Subject: three-pole incomer switch, 2000 A

We build low-voltage distribution cabinets and need a hand-operated switch disconnector for the incomer, about 2,000 a year. Our fitters use it to switch load and to isolate the cabinet; fuses upstream give the protection.

It must carry 2000 A and meet IEC 60947-3, AC-22B: 2000 A at 400 V and 1600 A at 690 V. Insulation is 1000 V, impulse 12 kV, conditional fault current 50 kA. It stands indoors at up to 40 °C, pollution degree 3.

It bolts to an upright panel with four M10 screws on 353 x 220 mm. Three busbars come from above and three from below, 80 mm wide at 120 mm pitch, each with four M12 holes on a 40 mm square; the outermost hole rows are 410 mm apart. Joint faces stand 53 mm from the panel for the outer bars and 209 mm for the middle one. Keep within 420 mm width and 420 mm depth, handle included, padlocks aside. Two people lift it in, so 40 kg at most.

The handle is on the front: upright is ON, a quarter turn left is OFF, with no more than 350 N at the grip. Contact speed must not depend on the operator. The handle must not reach OFF if contacts have welded, and the contacts' own position must be visible. OFF must take two padlocks with 4 to 6 mm shackles. Hot gas must not blow at the operator. Metal that can be touched must be earthed. Some customers will add a signalling switch later, and it should follow the contacts.

Factory cost should stay under €700. You have what a switchgear maker has: sheet metal, machining, plastics, copper work and plating in house, with foundries, forges, die casters, extruders, rubber moulders and spring makers within reach.

---

**What 2000 A and 12 kV ask for**

The copper has to carry 2000 A per pole without relying on a fan. I aim below 3.5 A/mm² between the bolted joints. An impulse of 12 kV asks for 14 mm through air, and 1000 V in this pollution degree for 16 mm of creepage. The busbars leave 40 mm between poles outside, so the distances inside and to earthed steel are the hard ones. The mechanical load cases are 300 N on one arm of the handle, the friction of the closed contacts, and the stop at the end of each throw.

**Two decks instead of one wide row**

Each moving bar slides sideways off a fixed finger, so bars in a row sit at least 52 mm apart: a 26 mm stroke out, and as much again to the next finger. One deck holds two such bars on each face of the contacts, four per pole. To get eight into one deck, each pole would need four positions, 208 mm, and three poles 624 mm. The cabinet allows 420. Two decks, 88 mm apart in depth, keep the width at 378 mm. A third deck would add 88 mm to a depth of 375 mm and break that limit.

Butt contacts would shorten the stroke, but a fault current tries to blow them open. Here two bars pinch a finger between them, and their parallel currents pull them tighter.

**The current path**

The terminal is 80 x 10 copper bar: 2000 / 800 = 2.5 A/mm². Its foot bolts straight onto the contact heads of both decks with six M8 bolts and so is the link between them. A separate link plate would add six pieces and another joint in every path, against the cost aim. A 20 mm thick bar would run cooler but add 9 kg, which takes the switch past 40 kg. The holes in the foot are symmetrical, so the same terminal turned round puts the middle palm at 209 mm and the outer ones at 53 mm.

Each deck carries 1000 A. A fixed contact 15 mm thick splits it between fingers 16 and 13 mm wide. Four bars 14 x 8 bridge the upper and lower fingers. At their 11 mm waist they carry 250 / 88 = 2.8 A/mm². A spring squeezed 7 mm at 11 N/mm presses each bar with 77 N, about 38 N at each end. A steel yoke astride each bar adds magnetic pull in a fault.

**Where the arc goes**

The bars leave the 13 mm fingers first and the 16 mm fingers 3 mm later, so the wider ones take the arc. At rest the smallest gap is 26 - 16 = 10 mm, and there are two in series. Three U-shaped steel plates stand in the gap that opens beside each wide finger, in a moulded chute. Beside each contact neck, towards the other deck, three slots let the gas out upward or downward, away from the operator.

**Speed from a spring**

If the hand moved the carriers directly, a slow operator would draw a slow arc. A spring toggle does it instead. The handle turns a driver through 30° of idle travel, then swings a 54 mm crank that squeezes one spring to 48 mm and 1950 N. Past dead centre the spring runs ahead of the hand, because the driver's slot leaves it 30° of freedom. The knee pin picks up a fork, 10° past centre when opening and at centre when closing, and throws both decks 26 mm.

The 24 bars rub with 24 x 77 x 0.2 = 370 N. Over the 13 or 16 mm that each spends on its finger this takes about 5 J. The spring gives about 15 J from dead centre to ON and 17 J to OFF. Hard rubber buffers between the decks take what the carriers have left.

The drive is positive. If contacts weld, the fork stops the knee pin and the handle sticks near 68°. A small over-centre spring takes a free handle on to its end.

A laminate bar, 22 x 12, couples fork, carriers and buffer shoe. Apart from the middle studs, which run in closed bores of the housing, it is the only thing that reaches from the earthed mechanism into the live decks.

**Housing and processes at 2,000 a year**

Two lids and two bases are compression moulded in glass polyester (BMC), which does not melt beside an arc. This asks for 0.5° of draft, 3° at side openings, and no undercuts. Walls 8 mm thick with tongues and grooves part the poles. Eight earthed studs clamp bases and lids together. Separate bolts at the four corners of the bases would be metal in reach without a bond, so there are none.

The cost aim sorts the metalwork by count. Bars and yokes run to 48,000 a year each and repay stamping dies. Mechanism plates, cams, fork and brackets run to a few thousand and are laser cut. The 24,000 fixed contacts are forged, then milled on their working faces; cut from plate, over 40 % of each 80 x 85 mm blank would be scrap. One contact and one terminal serve every position.

Cover and handle are injection moulded. The handle's nylon hub drives a steel plate on the shaft's 12 mm square. Two corners of the square are cut off, so the handle fits one way only. Springs go to a spring maker. Fasteners, dowels, bearing bushes and hardened washers are bought.

**Showing OFF and locking it**

A green flag on the front carrier comes behind a window when the contacts are open. At OFF a hasp in the handle can be lifted; it pushes a bolt through the front plate into the driver. With the handle's centre screw out, a padlocked handle would come off and the bare shaft could be turned to ON. A plug 13 mm wide and 3 mm thick, glued in over the screw, therefore keeps tools off it. Whoever has to take the handle off drills the plug out and glues in a new one. A pin on the fork follows the contacts, and a slot in the cover's left side lets the lever of an added switch reach it. A copper strap bonds the mechanism to the left bracket, and both brackets have M6 earth studs.

**Order of assembly**

1. Screw the fixed contacts to each base, load the carriers and chutes, and drop them in.
2. Close the rear deck, insert coupling bar, buffers and shoe, and lower the front deck over the bar. A fixture holds the decks together.
3. Add front lid and fork, then the mechanism, built as a closed unit with its springs squeezed in a fixture. Four studs clamp it to both decks.
4. Fit strap, brackets and outer studs, then the terminals.
5. Fit cover, hub plate, lock bolt and handle. Test force, resistance and insulation, then glue in the plug over the handle's screw.

**Check against the brief**

- Thermal 2000 A: to be tested. The loss is estimated at 350 W.
- Breaking capacity, 50 kA, 1000 V and 12 kV: to be tested. The open gap is 20 mm over two breaks. For an instant a hot buffer may let the carriers overrun by 6 mm, and a bar then stands only 6 mm from the next finger at both its ends, 12 mm in all. That is short of 14 mm and stays open: the buffers have to be measured hot, and made stiffer if they give more than 5 mm. Clearance and creepage to earthed steel and between poles aren't shown; they have to be measured on the model.
- Width: met, 378 mm of 420. Depth: met, 362 mm of 420, or 375 mm with the hasp raised.
- Fixings, palms and joint faces: met, with slots on 353 x 220 mm, outermost hole rows 2 x 205 = 410 mm apart, and faces at 131 - 78 = 53 mm and 131 + 78 = 209 mm.
- Mass: estimated at 33 kg, 17 of it copper; to be weighed.
- Handle force: the spring asks 1380 N x 30.3 mm = 42 Nm. With friction I estimate 46 Nm, or 299 N at 154 mm. To be tested; it is a heavy pull. Whether handle, shaft and buffers stand their loads for the standard's number of operations has yet to be calculated and tested.
- Speed independent of the hand: to be tested. Within about 1.3° of dead centre friction can hold the toggle, with the contacts still fully closed, or still open on the way to ON. If contact friction rises above about 0.25, the hand has to help the first few millimetres of opening; the toggle then needs a stronger spring.
- No OFF with welded contacts: by its geometry the handle stops about 22° short; whether fork and coupling bar stand a hard pull there is to be tested.
- Visible position: met for the front deck; the rear one is tied to it by the coupling bar. Quarter turn: met.
- Padlocks: two 6.6 mm holes take the shackles. With a 4 mm shackle the bolt enters the driver by only about 2.4 mm, so its hold is to be tested.
- Gas away from the operator: to be tested.
- Earthing: met for brackets, studs and mechanism. The hasp is bonded only through moving contacts, by way of the shaft and the greased pins and springs, which is to be tested.
- Later signalling switch: provided for by the pin on the fork and the slot in the cover; to be tested with a switch fitted.
- Cost: not costed. One-piece terminals, repeated contacts and laser-cut plates serve it.

Two more weak spots stay open. There are no separate arcing tips, so the fingers themselves wear; if the breaking test wears them too far, they need tips. Only friction holds the open carriers while the spring is charged for closing. They need a detent, which isn't in the model yet.

design.py (build123d, millimetres) builds the pieces and their assembly, and ends with product, the parts list, where each made piece names the folder of its shop programs. Its other words: bodies: what moves as one, the first standing still; joins: how the copies of a body hold; joints: a tree, each at 0 in the pose drawn; after: joints that move first; stops: copies that meet at the end of a range; loops: pins that close a linkage; followers: pushed along until they touch; springs: their two ends; order: each copy with the way it comes from, and how far; show: about six seconds of the product at work; stands: false if it is held, hung or bolted down; mounted: what a wall, door or bench holds; along: threaded on before the wire is fixed; pushed: stays until it is moved on; seat: steadied by a rider; yearly: how many are made in a year; spec: the ratings, loads, sizes and flows of such a product. Part 1 of 2:

FILE: design.py
"""Three-pole 2000 A switch disconnector: two contact decks in parallel, thrown by a spring toggle. It stands ON."""
from functools import cache
from math import atan2, cos, degrees, hypot, radians, sin, tan

from build123d import *


# Heights are counted from the middle of the housing, depths from the mounting panel.
WIDTH, HEIGHT, MIDDLE = 378, 200, 225
PITCH = 120
POLES = (-PITCH, 0, PITCH)
BACK, JOINT, FACE = 65, 131, 230  # depths: back of the housing, joint of the decks, front of the housing
DECK = 44  # from the joint to the middle of each deck's contacts
DRAFT, SHUT_OFF = 0.5, 3  # on moulded walls, and on the sides of their openings
LEAN = tan(radians(DRAFT))
GAP, PLAY = 0.3, 0.4  # clearance between faces, and in holes and guides

# Terminals: bar end 80, for M12
BAR_W, BAR_T, PALM_HOLE, PALM_PITCH, PALM_END = 80, 10, 13.5, 40, 20
FOOT_Z, FOOT_TOE, FOOT_HEEL = 115, 53, 78
BAR_BEND = 10  # inside radius
BOLT_XS, FOOT_HOLE = (-25, 0, 25), 9

# Moving contacts, greased where they wipe
STROKE, OVERRUN = 26, 6  # overrun: the most that a hot buffer gives at the end of a throw
SHIFT = -7  # of the closed contacts from their pole's middle, which leaves room for the overrun
BRIDGE_L, BRIDGE_W, BRIDGE_T, BRIDGE_R, BRIDGE_BEVEL = 92, 14, 8, 4, 3
BRIDGE_LEAD = 25  # slope of a bar's lead-ins, which centre the carrier on the fingers
BEVEL, SINK = 10, 0.4  # slope of the fingers' lead-ins, and the height that a bar climbs on them
CARRIER_L, CARRIER_H, CARRIER_T, STRIP_T, RECESS, RECESS_D = 316, 40, 54, 4, 1, 13.6
WAIST, WAIST_L, WAIST_R = 11, CARRIER_H + 1.2, 1
YOKE_L, YOKE_W, YOKE_H, YOKE_T, YOKE_BEND, YOKE_HOLE = 28, 17, 16, 2, 1, 3
BRIDGE_XS = [pole + side * STROKE for pole in POLES for side in (-1, 1)]
STRIP_SCREWS, STRIP_HOLE = (-130, -62, -42, 42, 62, 130), 5
CARRIER_POCKETS = ((-115.5, 17), (-74, 12), (-52, 8), (52, 8), (74, 12), (115.5, 17))  # middle and width
COUPLING_W, COUPLING_T, COUPLING_L, COUPLING_NOSE = 22, 12, 169.5, 10
SHOE_L, SHOE_W, SHOE_T, BUFFER_L, BUFFER_W, BUFFER_T = 42, 88, 10, 20, 100, 8  # a buffer takes up to 12 J
STROKE_X, RACE_L, RACE_DEEP = SHIFT + STROKE / 2, SHOE_L + STROKE, SHOE_T / 2 + 0.5
BUFFER_XS = [STROKE_X + side * (RACE_L + BUFFER_L) / 2 for side in (-1, 1)]

# Fixed contacts
CONTACT_T, HEAD_Z = 15, 100.5
HEAD_STOCK, SIDE_STOCK, FORGE_DRAFT = 1.5, 1, 3  # forged, then faced on the joint and both sides
NECK_W, FINGER_Z, ELBOW_Z, ROOT_Z, ROOT_R = 66, 30, 66, 80, 6
ARC_FINGER, MAIN_FINGER, BEVEL_W, BEVEL_L = 16, 13, 3.5, 20
FINGER_XS = [SHIFT + side * STROKE - BRIDGE_W / 2 for side in (-1, 1)]
BEVEL_XS = (FINGER_XS[0] + ARC_FINGER, FINGER_XS[1] + MAIN_FINGER)
CONTACT_SCREWS, CONTACT_SCREW_Z, TAP_DEPTH, DRILL_DEPTH = (-24, 24), 86, 18.5, 21
YOKE_BACK = CONTACT_T / 2 + BRIDGE_T + YOKE_T
CONTACT_SPRING = dict(wire=1.6, outer=13, active_coils=3.5, free_length=17.5, fitted_length=CARRIER_T / 2 + RECESS - YOKE_BACK)  # 77 N

# Arc chutes: the plates stand in the gap that the arcing bars open, and reach round their ends
CHUTE_Z, CHUTE_L, CHUTE_W, CHUTE_X, CHEEK, SHIELD_T, SHIELD_L = 65.5, 31.5, 53, (0.5, 15), 4, 2.5, 16  # x from the finger's edge
SPLITTER_XS, SPLITTER_L, SPLITTER_W, SPLITTER_T, LEG, VEE = (3, 6, 9), 30, 48, 1, 6, (8, 15.5)

# Housing
WALL, CORNER = 4.5, 1.5
NOTCH_X, NOTCH_Z, NOTCH_R = 162.5, 77, 8
STUD_X, STUD_Z, STUD_L = 175, 67, 188
TIE_X, TIE_Z, TIE_BLOCK = 48, 84, (39, 62)  # four more studs clamp the partitions and hold the mechanism
GROOVE_X, GROOVE_W, GROOVE_DEEP = 66.5, 3.5, 11  # takes a phase barrier
PARTITIONS, PARTITION_T, TONGUE_T, TONGUE_H, TONGUE_Z = (-55, 65), 8, 3, 4, (24, 76)
SPIGOT_D, SPIGOT_H, STUD_BORE, SEAT_Z, SEAT_T, SEAT_POCKET = 12, 5, 7.8, NOTCH_Z - WALL, 10, 21.2
RAIL_TOP, LEDGE, HEADROOM, GROOVE_H = 19, 31.5, 36, 28  # the first three from the contacts' mid-plane
VENT_XS, VENT_W, VENT_DEEP = (-8.5, 0, 8.5), 6, 24
SHIELD_HOLES, SHIELD_Z = ((-107, 6), (-82, 12), (114, 6)), 87  # x and diameter
WINDOW_X, WINDOW_W, WINDOW_H, WINDOW_DEEP = 94, 14.5, 24, 16.5
BASE_DEPTH = DECK - CONTACT_T / 2
REAR_RIM, FRONT_RIM = JOINT - BASE_DEPTH, JOINT + BASE_DEPTH
GUIDE_X = (SHIFT - CARRIER_L / 2 - OVERRUN - 1.5, WIDTH / 2 - WALL)

# Brackets: slots for M10 on 353 x 220
BRACKET_T, BRACKET_X, BRACKET_H, BRACKET_BEND = 3, 158, 246, 3
FIX_X, FIX_Z, FIX_SLOT = 353 / 2, 220 / 2, 11
FOOT_W, FLANGE_W, STUD_HOLE = WIDTH / 2 - BRACKET_X, 29, 7
WEB_EDGE = ((BRACKET_H / 2, 8), (HEIGHT / 2, 25), (HEIGHT / 2, 57), (NOTCH_Z, 57))  # height and depth
WEB_GAP, WEB_GAP_DEPTH = 54, 44  # clears the carrier's tunnel
EARTH_DEPTH, EARTH_Z, EARTH_HOLE = 33, 50, 6.6  # an M6 earth stud on each bracket
STRAP_W, STRAP_T, STRAP_HEEL, STRAP_DEPTH = 14, 1.5, 6, 56.7  # bonds the mechanism to the left bracket

# Mechanism, greased at its pins, cams and fork. The toggle's angles count from dead centre.
SHAFT_Z, TURN = 30, 90
ON_ANGLE, PICK_UP, OFF_ANGLE = -28, 10, 32  # the contacts stay shut until the toggle has reached PICK_UP
CRANK, PIVOT_Z, PIN_D, KNEE_PIN_L, PIVOT_PIN_L = 54, -86, 8, 60, 65
THROW = OFF_ANGLE - ON_ANGLE
IDLE = TURN - THROW
PLATE_W, PLATE_H, PLATE_T, LINK_T = 112, 188, 4, 5
PILLAR_D, PILLAR_X, PILLAR_Z, PILLAR_END, PILLAR_CHAMFER, PILLAR_TAP, PILLAR_DRILL = 12, 42, 62, 3.5, 0.4, 12.5, 16
JOURNAL, BUSH_D, BUSH_L, BUSH_FLANGE, BUSH_LIP = 16, 18, 12, 24, 1
RUN, TIGHT = 0.1, 0.03  # play and interference on a diameter
COLLAR_D, DRIVER_SQUARE, HANDLE_SQUARE, SHAFT_TAP, SHAFT_DRILL, SHAFT_CHAMFER = 22, 17, 12, 14, 18, 0.8
DISC_D, DISC_T, GUIDE_W, GUIDE_L = 34, 3, 20, 81
CAM_HUB, CAM_EYE, TUBE_D, TUBE_WALL, TUBE_L = 16, 11, 22, 2, 36
RETURN_R, RETURN_Z, RETURN_PIN, RETURN_DEPTH = 27, 88, 6, 262.5  # a small toggle that takes the handle on to ON or OFF
RETURN_DISC_D, RETURN_DISC_T, RETURN_GUIDE_W, RETURN_GUIDE_L, RETURN_GUIDE_T = 20, 2, 12.4, 45.5, 3
FORK_X, FORK_Z, SLOT_PLAY = (-49, 23), (-36, 16), 0.3
AUX_PIN, AUX_AT = 4, (-43, 9.5)  # follows the contacts, and works the lever of an add-on auxiliary switch
WELL = 221.5
FORK_FLOOR = WELL - LINK_T - 0.5
REAR_CAM = WELL + PLATE_T + BUSH_LIP + GAP
FRONT_CAM = REAR_CAM + LINK_T + TUBE_L
DRIVER = FRONT_CAM + LINK_T + GAP
FRONT_PLATE = DRIVER + LINK_T + GAP + BUSH_LIP
STRUT = (REAR_CAM + LINK_T + FRONT_CAM) / 2
PILLAR_L = FRONT_PLATE - WELL - PLATE_T
(KNEE_X, KNEE_Z), (PICK_X, _), (OFF_X, OFF_Z) = [(CRANK * sin(radians(a)), SHAFT_Z - CRANK * cos(radians(a))) for a in (ON_ANGLE, PICK_UP, OFF_ANGLE)]
STRUT_L, STRUT_ANGLE = hypot(KNEE_X, KNEE_Z - PIVOT_Z), degrees(atan2(-KNEE_X, KNEE_Z - PIVOT_Z))
OFF_L, STRUT_SWING = hypot(OFF_X, OFF_Z - PIVOT_Z), STRUT_ANGLE + degrees(atan2(OFF_X, OFF_Z - PIVOT_Z))
DEAD_L = SHAFT_Z - CRANK - PIVOT_Z
TOGGLE_SPRING = dict(wire=6, outer=35, active_coils=5, free_length=66, fitted_length=STRUT_L - PIN_D - 2 * DISC_T)  # 1950 N at dead centre
RETURN_X, RETURN_DROP = RETURN_R * sin(radians(TURN / 2)), RETURN_Z - SHAFT_Z - RETURN_R * cos(radians(TURN / 2))
RETURN_L, RETURN_ANGLE = hypot(RETURN_X, RETURN_DROP), degrees(atan2(RETURN_X, RETURN_DROP))
RETURN_DEAD_L = RETURN_Z - SHAFT_Z - RETURN_R
RETURN_SPRING = dict(wire=2.5, outer=RETURN_DISC_D, active_coils=5, free_length=39.5, fitted_length=RETURN_L - RETURN_PIN - 2 * RETURN_DISC_T)

# Cover
COVER_W, COVER_FACE, COVER_WALL, COVER_DRAFT = 129, 291, 3, 1
LABEL_W, LABEL_H, FILM_T, PANE_T = 120, 190, 0.5, 1
AUX_SLOT_W, AUX_SLOT_L = 9, 36
COVER_SCREW_R, COVER_SEAT, LABEL_HOLE = 16.5, 4, 46  # under the handle's hub
LOCK_R, LOCK_D, LOCK_L, LOCK_HEAD_D, LOCK_HEAD_T, LOCK_CHAMFER, LOCK_TRAVEL = 18, 8, 48, 12, 2, 0.4, 11
CAP_X, CAP_W, CAP_H, CAP_T, CAP_WALL, CAP_HOLES = -77, 24.5, 32, 10, 2, ((-8.5, 5.5), (8.5, -5.5))
CAP_FIELD, CAP_RECESS = 21, 0.4
CAP_PEG = 5

# Handle: half width, front and back of an arm, each at its distance from the shaft; heights above the cover
KINK, NECK, KNOB, REACH, HUB_PLATE = 60, 130, 143, 165, 1
ARM_SIDE = ((0, 19.5), (NECK, 10.7), (KNOB, 15.8), (REACH, 15.8))
ARM_FRONT = ((0, 52), (KINK, 66), (NECK, 64), (KNOB, 71), (REACH, 70))
ARM_BACK = ((22, HUB_PLATE), (36, 24), (KINK, 42), (NECK, 52), (KNOB, 49), (REACH + 40, 49))
DIP, CREST = ARM_FRONT[0][1], ARM_FRONT[1][1]
HUB_D, HUB_H, HANDLE_WALL, HANDLE_DRAFT = 49, 30, 3.5, 1
BOSS, SOCKET_TOP, SCREW_SEAT = 20, 43, 46
PLUG_D, PLUG_T = 13, 3  # covers the handle's screw
HUB_RIB_Y, HUB_RIB_T = 21, 2.4
DOG_R, DOG_L, DOG_W, DOG_ANGLE = HUB_D / 2 - HANDLE_WALL, 6, 4.5, 30
HASP_T, HASP_SLOT, HASP_STOP, HASP_GRIP, HASP_END, HASP_TOP = 3, 3.6, -59, -75, -106, 66.5
HASP_PIN, HASP_PIVOT, HASP_EYE, HASP_TAIL, HASP_LIFT = 4, (-50, 52.5), 6, 4.7, 20
SHACKLES, SHACKLE_HOLE = ((-89, 55.7), (-99, 52.1)), 6.6  # for shackles of 4 to 6
RAMP = atan2(CREST - DIP, KINK)
TAIL_Z = DIP + LOCK_R * tan(RAMP) - (HANDLE_WALL + HASP_TAIL) / cos(RAMP)
LOCK_HEAD = TAIL_Z - HASP_TAIL - LOCK_HEAD_T
LOCK_SPRING = dict(wire=0.8, outer=10.5, active_coils=10, free_length=46, fitted_length=LOCK_HEAD - HUB_PLATE - LINK_T)
SHAFT_END = WELL + PLATE_T + BUSH_LIP - BUSH_L + GAP
SHAFT_STEPS = [d - SHAFT_END for d in (DRIVER - GAP / 2, DRIVER + LINK_T, COVER_FACE + HUB_PLATE, COVER_FACE + SOCKET_TOP)]

CUT = Mode.SUBTRACT
UP = (Align.CENTER, Align.CENTER, Align.MIN)
DOWN = (Align.CENTER, Align.CENTER, Align.MAX)


def corners(x, y):
    return [(i * x, j * y) for i in (-1, 1) for j in (-1, 1)]


def at_poles(xs, y):
    return [(pole + x, side * y) for pole in POLES for side in (1, -1) for x in xs]


def polar(r, angle):
    return r * cos(radians(angle)), r * sin(radians(angle))


def drafted(outline, z0, z1, draft=DRAFT):
    """The outline at z0, drawn to z1 and narrowing by the draft."""
    with BuildPart() as solid:
        extrude(outline, abs(z1 - z0), taper=draft)
        if z1 < z0:
            mirror(about=Plane.XY, mode=Mode.REPLACE)
    return solid.part.moved(Pos(0, 0, z0))


def prism(w, h, z0, z1, r=CORNER, draft=DRAFT):
    with BuildSketch() as outline:
        RectangleRounded(w, h, r)
    return drafted(outline.sketch, z0, z1, draft)


def peg(d, z0, z1, draft=DRAFT):
    with BuildSketch() as outline:
        Circle(d / 2)
    return drafted(outline.sketch, z0, z1, draft)


def pad(w, h, t):
    with BuildPart() as part:
        with BuildSketch():
            RectangleRounded(w, h, 1)
        extrude(amount=t)
    return part.part


# Housing. Each moulding has its rim on z = 0; mid is the z of its contacts' mid-plane.

STUDS, TIES = corners(STUD_X, STUD_Z), corners(TIE_X, TIE_Z)


def deck_half(depth, mid, band):
    """A tub with three pole chambers, the carrier's guide and the seats of the arc chutes."""
    floor, seat = depth - WALL, mid + CHUTE_W / 2 + GAP
    guide_w, rails_w, chute_t = GUIDE_X[1] - GUIDE_X[0], WIDTH / 2 - 0.6 - GUIDE_X[0] + WALL, CHUTE_X[1] - CHUTE_X[0]
    deep, groove = floor > mid + HEADROOM, max(floor, mid + HEADROOM)
    with BuildPart() as half:
        add(prism(WIDTH, HEIGHT, 0, depth, 2))
        with BuildSketch(mode=Mode.PRIVATE) as chambers:
            Rectangle(WIDTH - 2 * WALL, 2 * band)
            with Locations(*[(x, 0) for x in PARTITIONS]):
                Rectangle(PARTITION_T, HEIGHT, mode=CUT)
            with Locations(*corners(WIDTH / 2, HEIGHT / 2)):
                Rectangle(WIDTH - 2 * (STUD_X - 9), HEIGHT - 2 * (STUD_Z - 9.5), mode=CUT)
                Rectangle(WIDTH - 2 * (NOTCH_X - WALL), HEIGHT - 2 * SEAT_Z, mode=CUT)
            with Locations(*corners(sum(TIE_BLOCK) / 2, HEIGHT / 2)):
                Rectangle(TIE_BLOCK[1] - TIE_BLOCK[0], HEIGHT - 2 * SEAT_Z, mode=CUT)
            with Locations(*corners(GROOVE_X, HEIGHT / 2)):
                Rectangle(GROOVE_W + 2 * WALL, 2 * (GROOVE_DEEP + WALL), mode=CUT)
            fillet(chambers.vertices(), 1)
        for chamber in chambers.faces():
            add(drafted(chamber, 0, floor), mode=CUT)
        with Locations(*corners(GROOVE_X, HEIGHT / 2)):
            add(prism(GROOVE_W + 2 * LEAN * depth, 2 * GROOVE_DEEP, depth, 0, 1), mode=CUT)
        with Locations((GUIDE_X[0] - WALL + rails_w / 2, 0)):  # rails, or in a shallow tub a tunnel on the back
            add(prism(rails_w, CARRIER_H + 2 * WALL + 1, *((floor + 1, mid + RAIL_TOP) if deep else (depth, groove + WALL))))
        with Locations((sum(GUIDE_X) / 2, 0)):
            add(prism(guide_w, CARRIER_H + 2 * PLAY + 2 * LEAN * (mid + LEDGE), 0, mid + LEDGE, 0.5), mode=CUT)
            add(prism(guide_w - 2 * WALL, GROOVE_H, mid + LEDGE, groove), mode=CUT)
        with Locations(*[(x, 0) for x in PARTITIONS]):  # dams between the poles, which only the strip's screw heads pass
            add(prism(PARTITION_T, GROOVE_H + 2, groove + 1, mid + LEDGE + 1, 0.5))
            add(prism(2 * PARTITION_T, 10, mid + LEDGE, mid + HEADROOM - 0.5), mode=CUT)
        with Locations(*at_poles([BEVEL_XS[0] + sum(CHUTE_X) / 2], CHUTE_Z - CHUTE_L / 2)):
            add(prism(chute_t + 10, CHUTE_L + 10, *((floor + 1, seat - 8) if deep else (depth, seat + WALL))))
            add(prism(chute_t + 2 * GAP, CHUTE_L + 2 * GAP, seat, seat - 5, 0.5, -DRAFT), mode=CUT)  # it shuts the plates in their grooves
            add(prism(chute_t + 2 * PLAY, CHUTE_L + 2 * PLAY, seat - 5, seat - 10, 0.5, -15), mode=CUT)  # a funnel finds the chute
            if deep:
                add(prism(chute_t - 4, CHUTE_L - 4, seat, floor), mode=CUT)
    return half.part


def tongues(z1, play=0):
    """They seal the partitions between base and lid."""
    with BuildPart() as part:
        with Locations(*[(x, side * sum(TONGUE_Z) / 2) for x in PARTITIONS for side in (-1, 1)]):
            add(prism(TONGUE_T + play, TONGUE_Z[1] - TONGUE_Z[0] + play, 0, z1, 1))
    return part.part


def notches(z0, z1):
    with BuildPart() as cutter:
        with Locations(*corners(WIDTH / 2, HEIGHT / 2)):
            add(prism(WIDTH - 2 * NOTCH_X, HEIGHT - 2 * NOTCH_Z, z0, z1, NOTCH_R))
    return cutter.part


def vents():
    """Behind each chute the arc's gas passes under the contact's neck, and leaves below the foot of its own terminal."""
    with BuildPart() as cutter:
        with Locations(*at_poles(VENT_XS, (SEAT_Z + HEIGHT / 2) / 2)):
            add(prism(VENT_W, HEIGHT / 2 - SEAT_Z + 2 * WALL, 0, VENT_DEEP, draft=SHUT_OFF))
    return cutter.part


def contact_openings():
    with BuildPart() as cutter:
        with Locations(*at_poles([0], HEIGHT / 2 - WALL / 2)):
            add(prism(NECK_W + 2, 3 * WALL, 0, CONTACT_T + 0.8, draft=SHUT_OFF))
    return cutter.part


def coupling_slot(z0, z1):
    return prism(COUPLING_W + STROKE + 2 * OVERRUN + 2, COUPLING_T + 3, z0, z1).moved(Pos(STROKE_X, 0))


def lid(depth):
    with BuildPart() as part:
        add(deck_half(depth, CONTACT_T / 2, HEIGHT / 2 - WALL))
        add(notches(depth, 0), mode=CUT)
        add(contact_openings(), mode=CUT)
        add(tongues(TONGUE_H + 0.5, 2 * PLAY), mode=CUT)
        with Locations(*STUDS, *TIES):
            add(peg(SPIGOT_D + 2 * PLAY, 0, SPIGOT_H + 0.5), mode=CUT)
            add(peg(STUD_HOLE + 2 * LEAN * depth, 0, depth), mode=CUT)
    return part.part


@cache
def base():
    with BuildPart() as part:
        add(deck_half(BASE_DEPTH, -CONTACT_T / 2, SEAT_Z))
        add(vents(), mode=CUT)
        add(tongues(-TONGUE_H))
        with Locations(*STUDS, *TIES):
            add(peg(SPIGOT_D, 0, -SPIGOT_H))  # locates the lid and lengthens the creepage path to the stud
            add(peg(STUD_BORE, -SPIGOT_H, BASE_DEPTH), mode=CUT)
        add(notches(BASE_DEPTH, 0), mode=CUT)
        with Locations(*at_poles(CONTACT_SCREWS, CONTACT_SCREW_Z)):  # pockets behind the contact seats
            add(prism(SEAT_POCKET, SEAT_POCKET, BASE_DEPTH, SEAT_T), mode=CUT)
            add(peg(6.6, SEAT_T, 0), mode=CUT)
        with Locations(*corners(70, 80.5)):
            add(prism(24, 10, BASE_DEPTH, SEAT_T), mode=CUT)
        with Locations((STROKE_X, 0)):  # the shoe's race and the buffers' bays, half in each base
            add(prism(RACE_L + 2 * (BUFFER_L + WALL + 1), BUFFER_W + 2 * WALL, BASE_DEPTH - 1, HEADROOM - CONTACT_T / 2))
            add(prism(RACE_L + 2 * BUFFER_L + PLAY, SHOE_W + 2 * PLAY, BASE_DEPTH, BASE_DEPTH - RACE_DEEP), mode=CUT)  # deep enough for a buffer to bulge
        with Locations(*[(x, 0) for x in BUFFER_XS]):
            add(prism(BUFFER_L + PLAY, BUFFER_W + PLAY, BASE_DEPTH, BASE_DEPTH - (BUFFER_T + PLAY) / 2, 1), mode=CUT)
        add(coupling_slot(HEADROOM - CONTACT_T / 2, BASE_DEPTH - RACE_DEEP), mode=CUT)
    return part.part


def make_front_base():
    with BuildPart() as part:
        add(base())
        with Locations(*TIES):
            add(peg(SPIGOT_D + GAP, BASE_DEPTH, BASE_DEPTH - SPIGOT_H - 0.5), mode=CUT)
    return part.part


def make_rear_base():
    with BuildPart() as part:
        add(base())
        with Locations(*TIES):  # spigots that set the decks in line
            add(peg(SPIGOT_D, BASE_DEPTH, BASE_DEPTH + SPIGOT_H))
            add(peg(STUD_BORE, -SPIGOT_H, BASE_DEPTH + SPIGOT_H), mode=CUT)
    return part.part


def make_rear_lid():
    return lid(REAR_RIM - BACK)


def make_front_lid():
    depth, well, fork_floor, ceiling = FACE - FRONT_RIM, WELL - FRONT_RIM, FORK_FLOOR - FRONT_RIM, CONTACT_T / 2 + HEADROOM
    with BuildPart() as part:
        add(lid(depth))
        with Locations((2, 0)):
            add(prism(PLATE_W + 2 * WALL + 5, 2 * SEAT_Z + 2, depth - 1, ceiling))
        add(prism(2 * TIE_BLOCK[0] + WALL, HEIGHT - WALL, depth - 1, ceiling))
        add(prism(PLATE_W + 0.7, PLATE_H + 0.7, depth, well, 3), mode=CUT)  # the well that locates the mechanism
        with Locations(((sum(FORK_X) + STROKE) / 2, sum(FORK_Z) / 2)):
            add(prism(FORK_X[1] - FORK_X[0] + STROKE + 2 * OVERRUN + 1, FORK_Z[1] - FORK_Z[0] + 0.6, well, fork_floor, 2), mode=CUT)
        add(coupling_slot(ceiling, fork_floor), mode=CUT)
        with Locations((0, SHAFT_Z)):
            add(peg(BUSH_D + 1.5, well, well + PLATE_T + BUSH_LIP - BUSH_L - 0.5), mode=CUT)
        with Locations(*corners(PILLAR_X, PILLAR_Z)):
            add(peg(PILLAR_D, well, fork_floor), mode=CUT)  # for the head of a frame screw
        for x, d in SHIELD_HOLES:
            with Locations((x, SHIELD_Z), (x, -SHIELD_Z)):
                add(peg(d + 2 * WALL, depth - 1, depth - 2 * d - WALL))
                add(peg(d, depth, depth - 2 * d), mode=CUT)
        with Locations((WINDOW_X, 0)):
            add(prism(WINDOW_W + 2 * WALL, GROOVE_H + WALL, depth - 1, ceiling))
            add(prism(WINDOW_W, WINDOW_H, depth, depth - WINDOW_DEEP, 0.5), mode=CUT)
            add(prism(WINDOW_W - 4, WINDOW_H - 4, ceiling, depth - WINDOW_DEEP), mode=CUT)
        with Locations(*[(CAP_X + x, y) for x, y in CAP_HOLES]):
            add(peg(CAP_PEG + GAP, depth, depth - 2.5), mode=CUT)
    return part.part


def make_bracket():
    with BuildPart() as bracket:
        with BuildSketch(Plane.XZ) as channel:
            Polygon((0, 0), (FOOT_W, 0), (FOOT_W, BRACKET_T), (BRACKET_T, BRACKET_T), (BRACKET_T, BACK - BRACKET_T),
                    (FLANGE_W, BACK - BRACKET_T), (FLANGE_W, BACK), (0, BACK), align=None)
            fillet(channel.vertices().group_by(Axis.X)[1], BRACKET_BEND)
            fillet(channel.vertices().group_by(Axis.X)[0], BRACKET_BEND + BRACKET_T)
        extrude(amount=BRACKET_H / 2, both=True)
        with BuildSketch(Plane.YZ):
            Polygon((0, -1), (BRACKET_H / 2, -1), *WEB_EDGE, (NOTCH_Z, BACK + 1), (WEB_GAP / 2, BACK + 1), (WEB_GAP / 2, WEB_GAP_DEPTH), (0, WEB_GAP_DEPTH), align=None)
            mirror(about=Plane.YZ)
        extrude(amount=BACK, both=True, mode=Mode.INTERSECT)
        with BuildSketch():
            with Locations((FIX_X - BRACKET_X + 10, FIX_Z), (FIX_X - BRACKET_X + 10, -FIX_Z)):
                SlotCenterToCenter(20, FIX_SLOT)
        extrude(amount=BRACKET_T, mode=CUT)
        with Locations((STUD_X - BRACKET_X, STUD_Z, BACK), (STUD_X - BRACKET_X, -STUD_Z, BACK)):
            Hole(STUD_HOLE / 2, BRACKET_T)
        with Locations(Location((BRACKET_T, -EARTH_Z, EARTH_DEPTH), (0, 90, 0))):
            Hole(EARTH_HOLE / 2, BRACKET_T)
    return bracket.part


def strap_leg():
    """Runs down the bracket's web to its earth stud; y counts from the strap's corner."""
    eye = (TIE_Z - EARTH_Z, STRAP_DEPTH - EARTH_DEPTH)
    with BuildSketch() as leg:
        with Locations((0, STRAP_HEEL - 0.5)):
            Rectangle(STRAP_W, 1)
        with Locations(eye):
            Circle(STRAP_W / 2)
        make_hull()
        with Locations(eye):
            Circle(STUD_HOLE / 2, mode=CUT)
    return leg.sketch


def make_earth_strap():
    reach = BRACKET_X - TIE_X
    with BuildPart() as strap:
        with BuildSketch(Plane.XZ) as side:
            Polygon((0, 0), (reach, 0), (reach, STRAP_T), (STRAP_T, STRAP_T), (STRAP_T, STRAP_HEEL), (0, STRAP_HEEL), align=None)
            fillet(side.vertices().sort_by_distance((STRAP_T, STRAP_T))[0], STRAP_T)
            fillet(side.vertices().sort_by_distance((0, 0))[0], 2 * STRAP_T)
        extrude(amount=STRAP_W / 2, both=True)
        extrude(Plane.YZ * strap_leg(), STRAP_T, dir=(1, 0, 0))
        with Locations((reach, 0, STRAP_T)):
            Cylinder(STRAP_W / 2, STRAP_T, align=DOWN)
            Hole(STUD_HOLE / 2)
    return strap.part


# Current path

def make_terminal():
    top = MIDDLE - FOOT_Z
    with BuildPart() as terminal:
        with BuildSketch(Plane.YZ) as side:
            Polygon((-FOOT_TOE, 0), (FOOT_HEEL, 0), (FOOT_HEEL, top), (FOOT_HEEL - BAR_T, top), (FOOT_HEEL - BAR_T, BAR_T), (-FOOT_TOE, BAR_T), align=None)
            fillet(side.vertices().sort_by_distance((FOOT_HEEL - BAR_T, BAR_T))[0], BAR_BEND)
            fillet(side.vertices().sort_by_distance((FOOT_HEEL, 0))[0], BAR_BEND + BAR_T)
        extrude(amount=BAR_W / 2, both=True)
        with Locations(*[(x, y, BAR_T) for x in BOLT_XS for y in (-DECK, DECK)]):
            Hole(FOOT_HOLE / 2, BAR_T)
        with BuildSketch(Plane.XZ.offset(-FOOT_HEEL)):
            with Locations((0, top - PALM_END - PALM_PITCH / 2)), GridLocations(PALM_PITCH, PALM_PITCH, 2, 2):
                Circle(PALM_HOLE / 2)
        extrude(amount=BAR_T, mode=CUT)
    return terminal.part


def contact_forging():
    """A head, an arcing finger and a narrower main finger."""
    head, neck, top = BAR_W / 2, NECK_W / 2, FOOT_Z + HEAD_STOCK
    (arc_back, main_back), (arc, main) = FINGER_XS, BEVEL_XS
    with BuildPart() as forging:
        with BuildSketch() as outline:
            Polygon((-head, top), (-head, HEAD_Z), (-neck, HEAD_Z), (-neck, ROOT_Z), (arc_back, ELBOW_Z), (arc_back, FINGER_Z), (arc, FINGER_Z), (arc, ELBOW_Z),
                    (arc - SHIFT, ROOT_Z), (main_back, ROOT_Z), (main_back, FINGER_Z), (main, FINGER_Z), (main, ELBOW_Z), (neck, ROOT_Z),
                    (neck, HEAD_Z), (head, HEAD_Z), (head, top), align=None)
            fillet([v for v in outline.vertices() if v.Y in (ELBOW_Z, ROOT_Z)], ROOT_R)
            fillet([v for v in outline.vertices() if v.Y in (FINGER_Z, HEAD_Z, top)], 1.5)
        extrude(amount=CONTACT_T / 2 + SIDE_STOCK, taper=FORGE_DRAFT)
        mirror(about=Plane.XY)
    return forging.part


def make_fixed_contact():
    with BuildPart() as contact:
        add(contact_forging())
        Box(2 * BAR_W, 2 * FOOT_Z, CONTACT_T, mode=Mode.INTERSECT)
        with BuildSketch(Plane.XZ.offset(-FINGER_Z)):  # lead-in bevels, on which the arc is struck
            with Locations(*[(x, CONTACT_T / 2) for x in BEVEL_XS]):
                Polygon((-BEVEL_W, 0), (0, -BEVEL_W * tan(radians(BEVEL))), (0, 0), align=None)
            mirror(about=Plane.XZ)
        extrude(amount=-BEVEL_L, mode=CUT)
        with Locations(*[(x, CONTACT_SCREW_Z) for x in CONTACT_SCREWS]):
            Cylinder(3, CONTACT_T, mode=CUT)  # M6
        with Locations(*[Location((x, FOOT_Z, 0), (-90, 0, 0)) for x in BOLT_XS]):
            Cylinder(4, TAP_DEPTH, align=DOWN, mode=CUT)  # M8
            Cylinder(3.4, DRILL_DEPTH, align=DOWN, mode=CUT)
    return contact.part


def bridge_bevels():
    """The four lead-ins of a bar's end, drawn on until they meet."""
    half = [(0, BRIDGE_W / 2 - BRIDGE_BEVEL), (BRIDGE_W / 2 + 1, -BRIDGE_BEVEL - 1), (-BRIDGE_W / 2 - 1, -BRIDGE_BEVEL - 1)]
    peak, right, left = [(x, BRIDGE_T / 2 + run * tan(radians(BRIDGE_LEAD))) for x, run in half]
    return [left, peak, right, *[(-x, -y) for x, y in (left, peak, right)]]


def make_bridge_bar():
    """Bevelled on both sides, it goes in any way round."""
    with BuildPart() as bar:
        with BuildSketch():
            RectangleRounded(BRIDGE_W, BRIDGE_L, BRIDGE_R)
            with Locations((-BRIDGE_W, 0), (BRIDGE_W, 0)):  # the waist keeps it in the carrier
                RectangleRounded(2 * BRIDGE_W - WAIST, WAIST_L, WAIST_R, mode=CUT)
        extrude(amount=BRIDGE_T)
        with BuildSketch(*[Plane((0, y, BRIDGE_T / 2), (1, 0, 0), (0, y, 0)) for y in (-BRIDGE_L / 2, BRIDGE_L / 2)]):
            Circle(BRIDGE_W)
            Polygon(*bridge_bevels()[::-1], align=None, mode=CUT)
        extrude(amount=-BEVEL_L, mode=CUT)
    return bar.part


def make_pinch_yoke():
    """Sits astride a bar. The yokes of a pair face each other across 3 mm, and a fault current pulls them together with 180 N."""
    with BuildPart() as yoke:
        with BuildSketch(Plane.YZ) as channel:
            Rectangle(YOKE_W, YOKE_H, align=(Align.CENTER, Align.MIN))
            fillet(channel.vertices().group_by(Axis.Y)[0], YOKE_BEND + YOKE_T)
            with Locations((0, YOKE_T)):
                RectangleRounded(YOKE_W - 2 * YOKE_T, 2 * YOKE_H, YOKE_BEND, align=(Align.CENTER, Align.MIN), mode=CUT)
        extrude(amount=YOKE_L / 2, both=True)
        Cylinder(YOKE_HOLE / 2, YOKE_T, align=UP, mode=CUT)
    return yoke.part


def make_carrier():
    top = CARRIER_T / 2
    with BuildPart() as carrier:
        add(prism(CARRIER_L, CARRIER_H, 0, top))
        with Locations(*[(x, 0) for x in BRIDGE_XS]):
            add(prism(WAIST + 0.8, 2 * CARRIER_H, top, CONTACT_T / 2 - SINK), mode=CUT)
            add(prism(YOKE_W + 1.2, YOKE_L + 1.2, top, 0, 0.5), mode=CUT)
        for x, w in CARRIER_POCKETS:
            with Locations((x, 0)):
                add(prism(w, CARRIER_H - 2 * WALL, top, WALL / 2), mode=CUT)
        add(prism(COUPLING_W + PLAY + LEAN * CARRIER_T, COUPLING_T + 2.5, top, 0, 0.5), mode=CUT)
        with Locations(*[(x, 0) for x in STRIP_SCREWS]):
            add(peg(3.6, top, top - 14), mode=CUT)
        mirror(about=Plane.XY)
    return carrier.part


def coupling_hole():
    """The router's round corners lie clear of the bar."""
    return RectangleRounded(COUPLING_W + PLAY, COUPLING_T + 7, 3, mode=Mode.PRIVATE)


def make_carrier_strip():
    with BuildPart() as strip:
        with BuildSketch():
            RectangleRounded(CARRIER_L - 1, CARRIER_H, 2)
            add(coupling_hole(), mode=CUT)
            with Locations(*[(x, 0) for x in STRIP_SCREWS]):
                Circle(STRIP_HOLE / 2, mode=CUT)
        extrude(amount=STRIP_T)
        with Locations(*[(x, 0) for x in BRIDGE_XS]):
            Cylinder(RECESS_D / 2, RECESS, align=UP, mode=CUT)  # seats a spring
    return strip.part


def make_coupling_bar():
    """Loaded in the plane of its laminate; the nose leads it into the rear carrier."""
    half = COUPLING_W / 2
    with BuildPart() as bar:
        with BuildSketch():
            Polygon((0, -half), (COUPLING_L - COUPLING_NOSE, -half), (COUPLING_L, 3 - half), (COUPLING_L, half - 3), (COUPLING_L - COUPLING_NOSE, half), (0, half), align=None)
        extrude(amount=COUPLING_T)
    return bar.part


def make_buffer_shoe():
    with BuildPart() as shoe:
        with BuildSketch():
            RectangleRounded(SHOE_L, SHOE_W, 2)
            add(coupling_hole(), mode=CUT)
        extrude(amount=SHOE_T)
    return shoe.part


def make_buffer():
    return pad(BUFFER_L, BUFFER_W, BUFFER_T)


def splitter_outline():
    half = [(SPLITTER_W / 2, 0), (SPLITTER_W / 2, SPLITTER_L), (SPLITTER_W / 2 - LEG, SPLITTER_L), (SPLITTER_W / 2 - LEG, VEE[1])]
    return [*half, (0, VEE[0]), *[(-x, y) for x, y in half[::-1]]]


def make_splitter_plate():
    with BuildPart() as plate:
        with BuildSketch() as outline:
            Polygon(*splitter_outline(), align=None)
            fillet(outline.vertices(), SPLITTER_T)
        extrude(amount=SPLITTER_T)
    return plate.part


def make_arc_chute():
    """Two grooved cheeks hold the plates; the shield between them keeps the gas off the main finger."""
    with BuildPart() as chute:
        with Locations(*[(sum(CHUTE_X) / 2, side * (CHUTE_W - CHEEK) / 2) for side in (-1, 1)]):
            add(prism(CHUTE_X[1] - CHUTE_X[0], CHEEK, 0, CHUTE_L, 0.8))
        with Locations((CHUTE_X[1] - 1 - SHIELD_T / 2, 0)):
            add(prism(SHIELD_T, CHUTE_W - CHEEK, 0, SHIELD_L, 0.5))
        with Locations(*[(x, 0) for x in SPLITTER_XS]):
            add(prism(SPLITTER_T + RUN, SPLITTER_W + GAP, CHUTE_L - SPLITTER_L, CHUTE_L, 0.1, -DRAFT), mode=CUT)
    return chute.part


def coil(spring):
    with BuildPart() as part:
        Cylinder(spring["outer"] / 2, spring["fitted_length"], align=UP)
        Hole(spring["outer"] / 2 - spring["wire"])
    return part.part


def make_contact_spring():
    return coil(CONTACT_SPRING)


# Mechanism

PILLARS = corners(PILLAR_X, PILLAR_Z)
COVER_SCREWS = [(x, SHAFT_Z + y) for x, y in (polar(COVER_SCREW_R, 45), polar(COVER_SCREW_R, 225))]
LOCK_HOLE = (LOCK_R, SHAFT_Z)


def pin_slot(start, angle):
    """The arc in which the knee pin swings through angle, from end to end; start counts from below the shaft."""
    short = degrees(SLOT_PLAY / CRANK)
    with BuildSketch() as slot:
        with BuildLine(mode=Mode.PRIVATE) as path:
            CenterArc((0, 0), CRANK, start - 90 + short, angle - 2 * short)
        SlotArc(path.edge(), PIN_D + 2 * SLOT_PLAY)
    return slot.sketch


def keyed_square(flats):
    """Its two upper corners are cut off, so that what sits on it goes on one way only."""
    half = [(flats / 2, -flats / 2), (flats / 2, flats / 4), (flats / 4, flats / 2)]
    return [*half, *[(-x, y) for x, y in half[::-1]]]


def frame_plate():
    with BuildSketch() as plate:
        RectangleRounded(PLATE_W, PLATE_H, 6)
        with Locations((0, SHAFT_Z)):
            Circle(BUSH_D / 2, mode=CUT)
        with Locations((0, PIVOT_Z), *PILLARS):
            Circle((PIN_D + RUN) / 2, mode=CUT)
        with Locations((0, RETURN_Z)):
            Circle((RETURN_PIN + RUN) / 2, mode=CUT)
    return plate.sketch


def make_back_plate():
    with BuildPart() as plate:
        with BuildSketch():
            add(frame_plate())
            with Locations((0, SHAFT_Z)):
                add(pin_slot(ON_ANGLE, THROW), mode=CUT)  # its ends stop the toggle
            with Locations((AUX_AT[0] + STROKE / 2, AUX_AT[1])):
                SlotCenterToCenter(STROKE + 2 * OVERRUN, AUX_PIN + 2, mode=CUT)
            with Locations(*TIES):
                Circle(STUD_HOLE / 2, mode=CUT)
        extrude(amount=PLATE_T)
    return plate.part


def make_front_plate():
    with BuildPart() as plate:
        with BuildSketch():
            add(frame_plate())
            with Locations(*corners(TIE_X + 10, TIE_Z + 10)):
                RectangleRounded(40, 40, 10, mode=CUT)  # a socket reaches the studs' nuts
            with Locations(*COVER_SCREWS):
                Circle(2, mode=CUT)  # M4
            with Locations(LOCK_HOLE):
                Circle(LOCK_D / 2 + 0.5, mode=CUT)
        extrude(amount=PLATE_T)
    return plate.part


def make_pillar():
    """Its ends register the two plates, so that the mechanism is a closed unit."""
    with BuildPart() as pillar:
        Cylinder(PIN_D / 2, PILLAR_L / 2 + PILLAR_END, align=UP)
        chamfer(pillar.edges().sort_by(Axis.Z)[-1], PILLAR_CHAMFER)
        Cylinder(PILLAR_D / 2, PILLAR_L / 2, align=UP)
        with Locations((0, 0, PILLAR_L / 2 + PILLAR_END)):
            Hole(2.5, PILLAR_TAP)  # M5
            Hole(2.1, PILLAR_DRILL)
        mirror(about=Plane.XY)
    return pillar.part


def make_shaft():
    square, journal, shoulder, end = SHAFT_STEPS
    with BuildPart() as shaft:
        Cylinder((JOURNAL - RUN) / 2, end, align=UP)
        chamfer(shaft.edges().filter_by(GeomType.CIRCLE), SHAFT_CHAMFER)
        with BuildSketch(Plane.XY.offset(square)):
            Circle(COLLAR_D / 2)
            Polygon(*keyed_square(DRIVER_SQUARE), align=None, mode=Mode.INTERSECT)
        extrude(amount=journal - square)
        with BuildSketch(Plane.XY.offset(shoulder)):
            Circle(JOURNAL)
            Polygon(*keyed_square(HANDLE_SQUARE), align=None, mode=CUT)
        extrude(amount=end - shoulder, mode=CUT)
        with Locations((0, 0, end)):
            Hole(2.5, SHAFT_TAP)  # M5
            Hole(2.1, SHAFT_DRILL)
    return shaft.part


def make_driver():
    start = ON_ANGLE + TURN / 2 - IDLE
    with BuildPart() as driver:
        with BuildSketch():
            Circle(19)
            with Locations((0, RETURN_R), polar(LOCK_R, -TURN / 2)):
                Circle(10)
            with Locations(polar(CRANK, start - 90), polar(CRANK, start - 90 + IDLE)):
                Circle(CAM_EYE)
            make_hull()
            add(pin_slot(start, IDLE), mode=CUT)  # lets the toggle fly ahead of the hand
            Polygon(*keyed_square(DRIVER_SQUARE + GAP), align=None, rotation=TURN / 2, mode=CUT)
            with Locations(polar(LOCK_R, -TURN / 2)):
                Circle(LOCK_D / 2 + 0.5, mode=CUT)  # meets the front plate's lock hole at OFF
            with Locations((0, RETURN_R)):
                Circle((RETURN_PIN - TIGHT) / 2, mode=CUT)
        extrude(amount=LINK_T)
    return driver.part


def make_toggle_cam():
    with BuildPart() as cam:
        with BuildSketch():
            Circle(CAM_HUB)
            with Locations((0, -CRANK)):
                Circle(CAM_EYE)
            make_hull()
            Circle(JOURNAL / 2, mode=CUT)
            with Locations((0, -CRANK)):
                Circle((PIN_D - TIGHT) / 2, mode=CUT)
        extrude(amount=LINK_T)
    return cam.part


def make_toggle_hub():
    """Welded between the cams, it keeps them in step."""
    return ring(TUBE_D - 2 * TUBE_WALL, TUBE_D, TUBE_L)


def guide(pin, width, length, dead_l, thickness):
    """Carries a toggle's spring: an eye for the pivot, and a fork in which the crank's pin slides."""
    with BuildPart() as part:
        with BuildSketch() as outline:
            with Locations((0, (length - pin) / 2)):
                Rectangle(width, length + pin)
            fillet(outline.vertices().group_by(Axis.Y)[0], 0.3 * width)
            Circle((pin - TIGHT) / 2, mode=CUT)
            with Locations((0, length)):
                SlotCenterToCenter(2 * (length - dead_l + 1), pin + 2 * SLOT_PLAY, rotation=90, mode=CUT)
        extrude(amount=thickness)
    return part.part


def make_spring_guide():
    return guide(PIN_D, GUIDE_W, GUIDE_L, DEAD_L, LINK_T)


def make_return_guide():
    return guide(RETURN_PIN, RETURN_GUIDE_W, RETURN_GUIDE_L, RETURN_DEAD_L, RETURN_GUIDE_T)


def make_toggle_spring():
    return coil(TOGGLE_SPRING)


def make_return_spring():
    return coil(RETURN_SPRING)


def make_fork():
    """It rides on the coupling bar. The knee pin crosses the window idle and meets the right flank well past dead centre;
    that flank's slope turns the pin's rise into the rest of the stroke. The left flank closes the contacts."""
    r = PIN_D / 2
    left, right, low, high = KNEE_X - r - GAP, PICK_X + r, SHAFT_Z - CRANK - r - 0.7, OFF_Z + r + 0.7
    slope = OFF_X - STROKE + GAP + OFF_Z + hypot(r, r)  # x + y along the 45 degree flank
    with BuildPart() as fork:
        with BuildSketch(mode=Mode.PRIVATE) as window:
            Polygon((left, low), (right, low), (right, slope - right), (slope - high, high), (left, high), align=None)
            fillet(window.vertices(), 2.5)
        with BuildSketch():
            with Locations((sum(FORK_X) / 2, sum(FORK_Z) / 2)):
                RectangleRounded(FORK_X[1] - FORK_X[0], FORK_Z[1] - FORK_Z[0], 3)
            add(window.sketch, mode=CUT)
            with Locations((SHIFT, 0)):
                RectangleRounded(COUPLING_W + GAP, COUPLING_T + 2, 0.5, mode=CUT)
            with Locations(AUX_AT):
                Circle(AUX_PIN / 2, mode=CUT)
        extrude(amount=LINK_T)
    return fork.part


# Cover and handle

def aux_slot():
    """The lever of an add-on auxiliary switch, screwed to the cap, reaches in here."""
    return prism(4 * COVER_WALL, AUX_SLOT_W, 0, AUX_SLOT_L, 2.2, SHUT_OFF).moved(Pos(-COVER_W / 2 + 1, AUX_AT[1]))


def make_cover():
    depth, plate = COVER_FACE - FACE, FRONT_PLATE + PLATE_T - FACE
    ceiling = depth - FILM_T - COVER_WALL
    with BuildPart() as cover:
        add(prism(COVER_W, HEIGHT, 0, depth, 3, COVER_DRAFT))
        fillet(cover.edges().group_by(Axis.Z)[-1], 1.2)
        add(prism(COVER_W - 2 * COVER_WALL, HEIGHT - 2 * COVER_WALL, 0, ceiling, 2.5, COVER_DRAFT), mode=CUT)
        fillet(cover.edges().filter_by_position(Axis.Z, ceiling - GAP, ceiling + GAP), 1)
        add(prism(LABEL_W + 0.6, LABEL_H + 0.6, depth, depth - FILM_T), mode=CUT)
        with Locations(*corners(PLATE_W / 2 + 3.3, PILLAR_Z)):
            add(prism(6, 2, ceiling, plate - 2 * PLATE_T, 0.4))  # ribs that locate it on the front plate
        with Locations(*COVER_SCREWS):
            add(peg(14, ceiling, plate + GAP))  # the screws draw these down onto the plate, which keeps the rim pressed
            add(peg(9, depth, plate + COVER_SEAT), mode=CUT)
            add(peg(4.6, depth, plate), mode=CUT)
        with Locations((0, SHAFT_Z)):
            add(peg(BUSH_D + 1.5, depth, plate), mode=CUT)
        with BuildSketch(mode=Mode.PRIVATE) as track:  # of the lock bolt's tip
            with BuildLine(mode=Mode.PRIVATE) as path:
                CenterArc((0, SHAFT_Z), LOCK_R, -90, TURN)
            SlotArc(path.edge(), LOCK_D + 2)
        add(drafted(track.sketch, depth, plate), mode=CUT)
        add(aux_slot(), mode=CUT)
    return cover.part


def make_face_plate():
    with BuildPart() as plate:
        with BuildSketch():
            RectangleRounded(LABEL_W, LABEL_H, CORNER)
            with Locations((0, SHAFT_Z)):
                Circle(LABEL_HOLE / 2, mode=CUT)
        extrude(amount=FILM_T)
    return plate.part


def make_auxiliary_cap():
    with BuildPart() as cap:
        add(prism(CAP_W, CAP_H, 0, CAP_T, 2, COVER_DRAFT))
        fillet(cap.edges().group_by(Axis.Z)[-1], 1)
        add(prism(CAP_W - 2 * CAP_WALL, CAP_H - 2 * CAP_WALL, 0, CAP_T - CAP_RECESS - CAP_WALL, 1, COVER_DRAFT), mode=CUT)
        add(prism(2 * CAP_W, CAP_FIELD, CAP_T, CAP_T - CAP_RECESS), mode=CUT)
        with PolarLocations(0, 2), Locations(CAP_HOLES[1]):
            add(peg(CAP_PEG, CAP_T - 1, -2))
            add(peg(2.6, CAP_T, -2), mode=CUT)
    return cap.part


def make_window():
    return pad(WINDOW_W - 0.8, WINDOW_H - 0.8, PANE_T)


def make_flag():
    return pad(WINDOW_W, WINDOW_H, FILM_T)


def mirrored(points):
    return [(-y, z) for y, z in points[::-1] if y] + list(points)


def handle_plan(inset=0):
    side = mirrored(ARM_SIDE)
    with BuildSketch() as plan:
        Polygon(*[(x, y) for y, x in side], *[(-x, y) for y, x in side[::-1]], align=None)
        fillet([v for v in plan.vertices() if v.Y], 7)
        if inset:
            offset(amount=-inset, kind=Kind.INTERSECTION)
    return plan.sketch


def handle_body(inset=0):
    """The arms between their plan and their front; with an inset, the hollow behind them."""
    with BuildPart() as body:
        with BuildSketch(Plane.YZ) as profile:
            Polygon((-REACH, -10), (REACH, -10), *mirrored(ARM_FRONT)[::-1], align=None)
            fillet([v for v in profile.vertices() if 0 < abs(v.X) < REACH], 5)
            if inset:
                offset(amount=-inset, kind=Kind.INTERSECTION)
        extrude(amount=HUB_D, both=True)
        add(drafted(handle_plan(inset), 0, CREST + 6, HANDLE_DRAFT), mode=Mode.INTERSECT)
    return body.part


def behind_handle():
    edge = mirrored(ARM_BACK)
    with BuildPart() as room:
        with BuildSketch(Plane.YZ):
            Polygon((edge[0][0], -HUB_D), (edge[-1][0], -HUB_D), *edge[::-1], align=None)
        extrude(amount=2 * HUB_D, both=True)
    return room.part


DOGS = [Rot(0, 0, side + angle) * Pos(DOG_R, 0) for side in (0, 180) for angle in (-DOG_ANGLE, 0, DOG_ANGLE)]


def handle_hollow():
    """One rib crosses the hub's middle and one closes it towards the arm without the hasp; the hub's six dogs drive the hub plate."""
    with BuildPart() as hollow:
        add(handle_body(HANDLE_WALL))
        add(peg(HUB_D - 2 * HANDLE_WALL, 0, HUB_H - HANDLE_WALL, HANDLE_DRAFT))
        with Locations((0, 0), (0, HUB_RIB_Y)):
            add(prism(HUB_D, HUB_RIB_T, HUB_PLATE + LINK_T + GAP, CREST, 0.5, -DRAFT), mode=CUT)
        with Locations(*DOGS):
            add(prism(DOG_L, DOG_W, 0, CREST, 0.5, -DRAFT), mode=CUT)
    return hollow.part


def handle_moulding():
    socket = HANDLE_SQUARE + PLAY + 2 * LEAN * SOCKET_TOP
    with BuildPart() as handle:
        add(handle_body())
        fillet([e for e in handle.edges() if e.center().Z > DIP - 1 and (abs(e.center().X) > 1 or abs(e.center().Y) > REACH - 2)], 2.5)
        add(peg(HUB_D, 0, HUB_H, HANDLE_DRAFT))
        add(handle_hollow(), mode=CUT)
        fillet([e for e in handle.edges(Select.LAST) if e.center().Z > HUB_H / 2 and all(abs(v.Y - HUB_RIB_Y) < HUB_RIB_T for v in e.vertices())], CORNER)
        add(prism(BOSS, BOSS, DIP - 0.5, HUB_PLATE + LINK_T + GAP, 6))
        add(prism(socket, socket, 0, SOCKET_TOP, 1), mode=CUT)
        add(peg(PLUG_D + 2 * GAP, CREST, DIP - PLUG_T), mode=CUT)  # its ledge seats the plug
        add(peg(10.6, DIP - PLUG_T, SCREW_SEAT), mode=CUT)
        add(peg(5.6, SCREW_SEAT, SOCKET_TOP), mode=CUT)
        with Locations((0, (HASP_END - 1 + HASP_STOP) / 2)):
            add(prism(HASP_SLOT, HASP_STOP - HASP_END + 1, CREST + 1, CREST - 8, 0.5), mode=CUT)
        with Locations((0, HASP_END - 4)):
            add(prism(13, 11, CREST, CREST - HANDLE_WALL, 1.5, 5), mode=CUT)  # for a fingernail
        with Locations((0, 88)):
            add(prism(HASP_SLOT, 40, CREST, CREST - 2.5, 0.5), mode=CUT)
        add(behind_handle(), mode=CUT)
    return handle.part


def make_handle():
    with BuildPart() as handle:
        add(handle_moulding())
        with Locations((0, *HASP_PIVOT)):
            Cylinder(HASP_PIN / 2, HUB_D, rotation=(0, 90, 0), mode=CUT)  # for the hasp's pin
    return handle.part


def make_handle_plug():
    """Glued in over the handle's screw, so that a padlocked handle can't be taken off."""
    with BuildPart() as plug:
        add(peg(PLUG_D, PLUG_T, 0))
    return plug.part


def make_hub_plate():
    """It takes the torque from the handle's dogs to the shaft; the handle's socket only steadies it."""
    with BuildPart() as plate:
        with BuildSketch():
            Circle(HUB_D / 2 - HANDLE_WALL - GAP)
            with Locations(*DOGS):
                RectangleRounded(DOG_L + PLAY, DOG_W + PLAY, 0.5, mode=CUT)
            Polygon(*keyed_square(HANDLE_SQUARE + RUN), align=None, mode=CUT)
            with Locations((0, -LOCK_R)):
                Circle(HUB_D / 2 - LOCK_R + 0.5)
                Circle((LOCK_D + PLAY) / 2, mode=CUT)
        extrude(amount=LINK_T)
    return plate.part

def make_hasp():
    y, z = HASP_PIVOT
    with BuildPart() as hasp:
        with BuildSketch():
            with Locations(HASP_PIVOT):
                Circle(HASP_EYE)
            with Locations((-LOCK_R, TAIL_Z)):
                Circle(HASP_TAIL)
            make_hull()
            Polygon((y, z - HASP_EYE), (y, z + HASP_EYE), (HASP_GRIP + 9, z + HASP_EYE), (HASP_GRIP, HASP_TOP), (HASP_END, HASP_TOP - 0.5), (HASP_END, z - HASP_EYE - 1), align=None)
            with Locations(HASP_PIVOT):
                Circle((HASP_PIN + PLAY) / 2, mode=CUT)
            with Locations(*SHACKLES):
                Circle(SHACKLE_HOLE / 2, mode=CUT)
        extrude(amount=HASP_T)
    return hasp.part


def make_lock_bolt():
    """Its tip rides over the front plate; at OFF the hasp pushes it through that plate into the driver."""
    with BuildPart() as bolt:
        Cylinder(LOCK_D / 2, LOCK_L, align=DOWN)
        chamfer(bolt.edges().sort_by(Axis.Z)[0], LOCK_CHAMFER)
        Cylinder(LOCK_HEAD_D / 2, LOCK_HEAD_T, align=UP)
    return bolt.part


def make_lock_spring():
    return coil(LOCK_SPRING)


# Standard parts

def ring(bore, outside, height):
    with BuildPart() as part:
        Cylinder(outside / 2, height, align=UP)
        Hole(bore / 2)
    return part.part


def rod(d, length):
    with BuildPart() as part:
        Cylinder(d / 2, length, align=DOWN)
        chamfer(part.edges().sort_by(Axis.Z)[0], d / 10)
    return part.part


def hexagon(flats, height, d, length=0):
    """A bolt, or without a length a nut."""
    with BuildPart() as part:
        Cylinder(flats * 0.58, height, align=UP)
        chamfer(part.edges().filter_by(GeomType.CIRCLE), flats * 0.06)
        with BuildSketch():
            RegularPolygon(flats / 2, 6, major_radius=False)
        extrude(amount=height, mode=Mode.INTERSECT)
        if length:
            Cylinder(d / 2, length, align=DOWN)
        else:
            Hole(d / 2)
    return part.part


def screw(d, length, head_d, head_h, round_off, key=0):
    """With a key size it has a hexagon socket, else a cross recess."""
    with BuildPart() as part:
        Cylinder(head_d / 2, head_h, align=UP)
        fillet(part.edges().sort_by(Axis.Z)[-1], round_off)
        Cylinder(d / 2, length, align=DOWN)
        with BuildSketch(Plane.XY.offset(head_h)):
            if key:
                RegularPolygon(key / 2, 6, major_radius=False)
            else:
                Rectangle(d, d / 5)
                Rectangle(d / 5, d)
        extrude(amount=-head_h / 2, mode=CUT)
    return part.part


def make_bush():
    with BuildPart() as bush:
        Cylinder(BUSH_D / 2, BUSH_L - BUSH_LIP, align=DOWN)
        chamfer(bush.edges().sort_by(Axis.Z)[0], 0.5)
        Cylinder(BUSH_FLANGE / 2, BUSH_LIP, align=UP)
        Hole(JOURNAL / 2)
    return bush.part


def split_washer(bore, outside, height):
    with BuildPart() as washer:
        add(ring(bore, outside, height))
        with Locations(Location((outside / 2, 0, height / 2), (30, 0, 0))):
            Box(outside / 2, 0.5, 4 * height, mode=CUT)
    return washer.part


def point(x, depth, z):
    return [x, -depth, MIDDLE + z]


def front(x, z, depth, turn=0):
    """A piece whose z points at the operator, turned anticlockwise."""
    return Pos(*point(x, depth, z)) * Rot(90, 0, 0) * Rot(0, 0, turn)


def rear(x, z, depth):
    """A piece whose z points at the panel."""
    return Pos(*point(x, depth, z)) * Rot(-90, 0, 0)


def strut(z, depth, angle):
    """A toggle's pivot, with z along its spring."""
    return front(0, z, depth, angle) * Rot(-90, 0, 0) * Rot(0, 0, 90)


DECKS = (JOINT - DECK, JOINT + DECK)
SIDES = [side(0, 0, depth) for depth in DECKS for side in (front, rear)]  # each deck's mid-plane, seen from both sides
BASES = (front(0, 0, REAR_RIM), rear(0, 0, FRONT_RIM))
BRIDGES = [side * Pos(SHIFT + x, 0) for side in SIDES for x in BRIDGE_XS]
CHUTES = [side * Pos(pole + BEVEL_XS[0], CHUTE_Z) * Rot(90, 0, 0) for side in SIDES for pole in POLES]
FEET = [Pos(*point(x, JOINT, side * FOOT_Z)) * Rot(0, 90 - 90 * side, 0) * Rot(0, 0, 0 if x else 180) for side in (1, -1) for x in POLES]
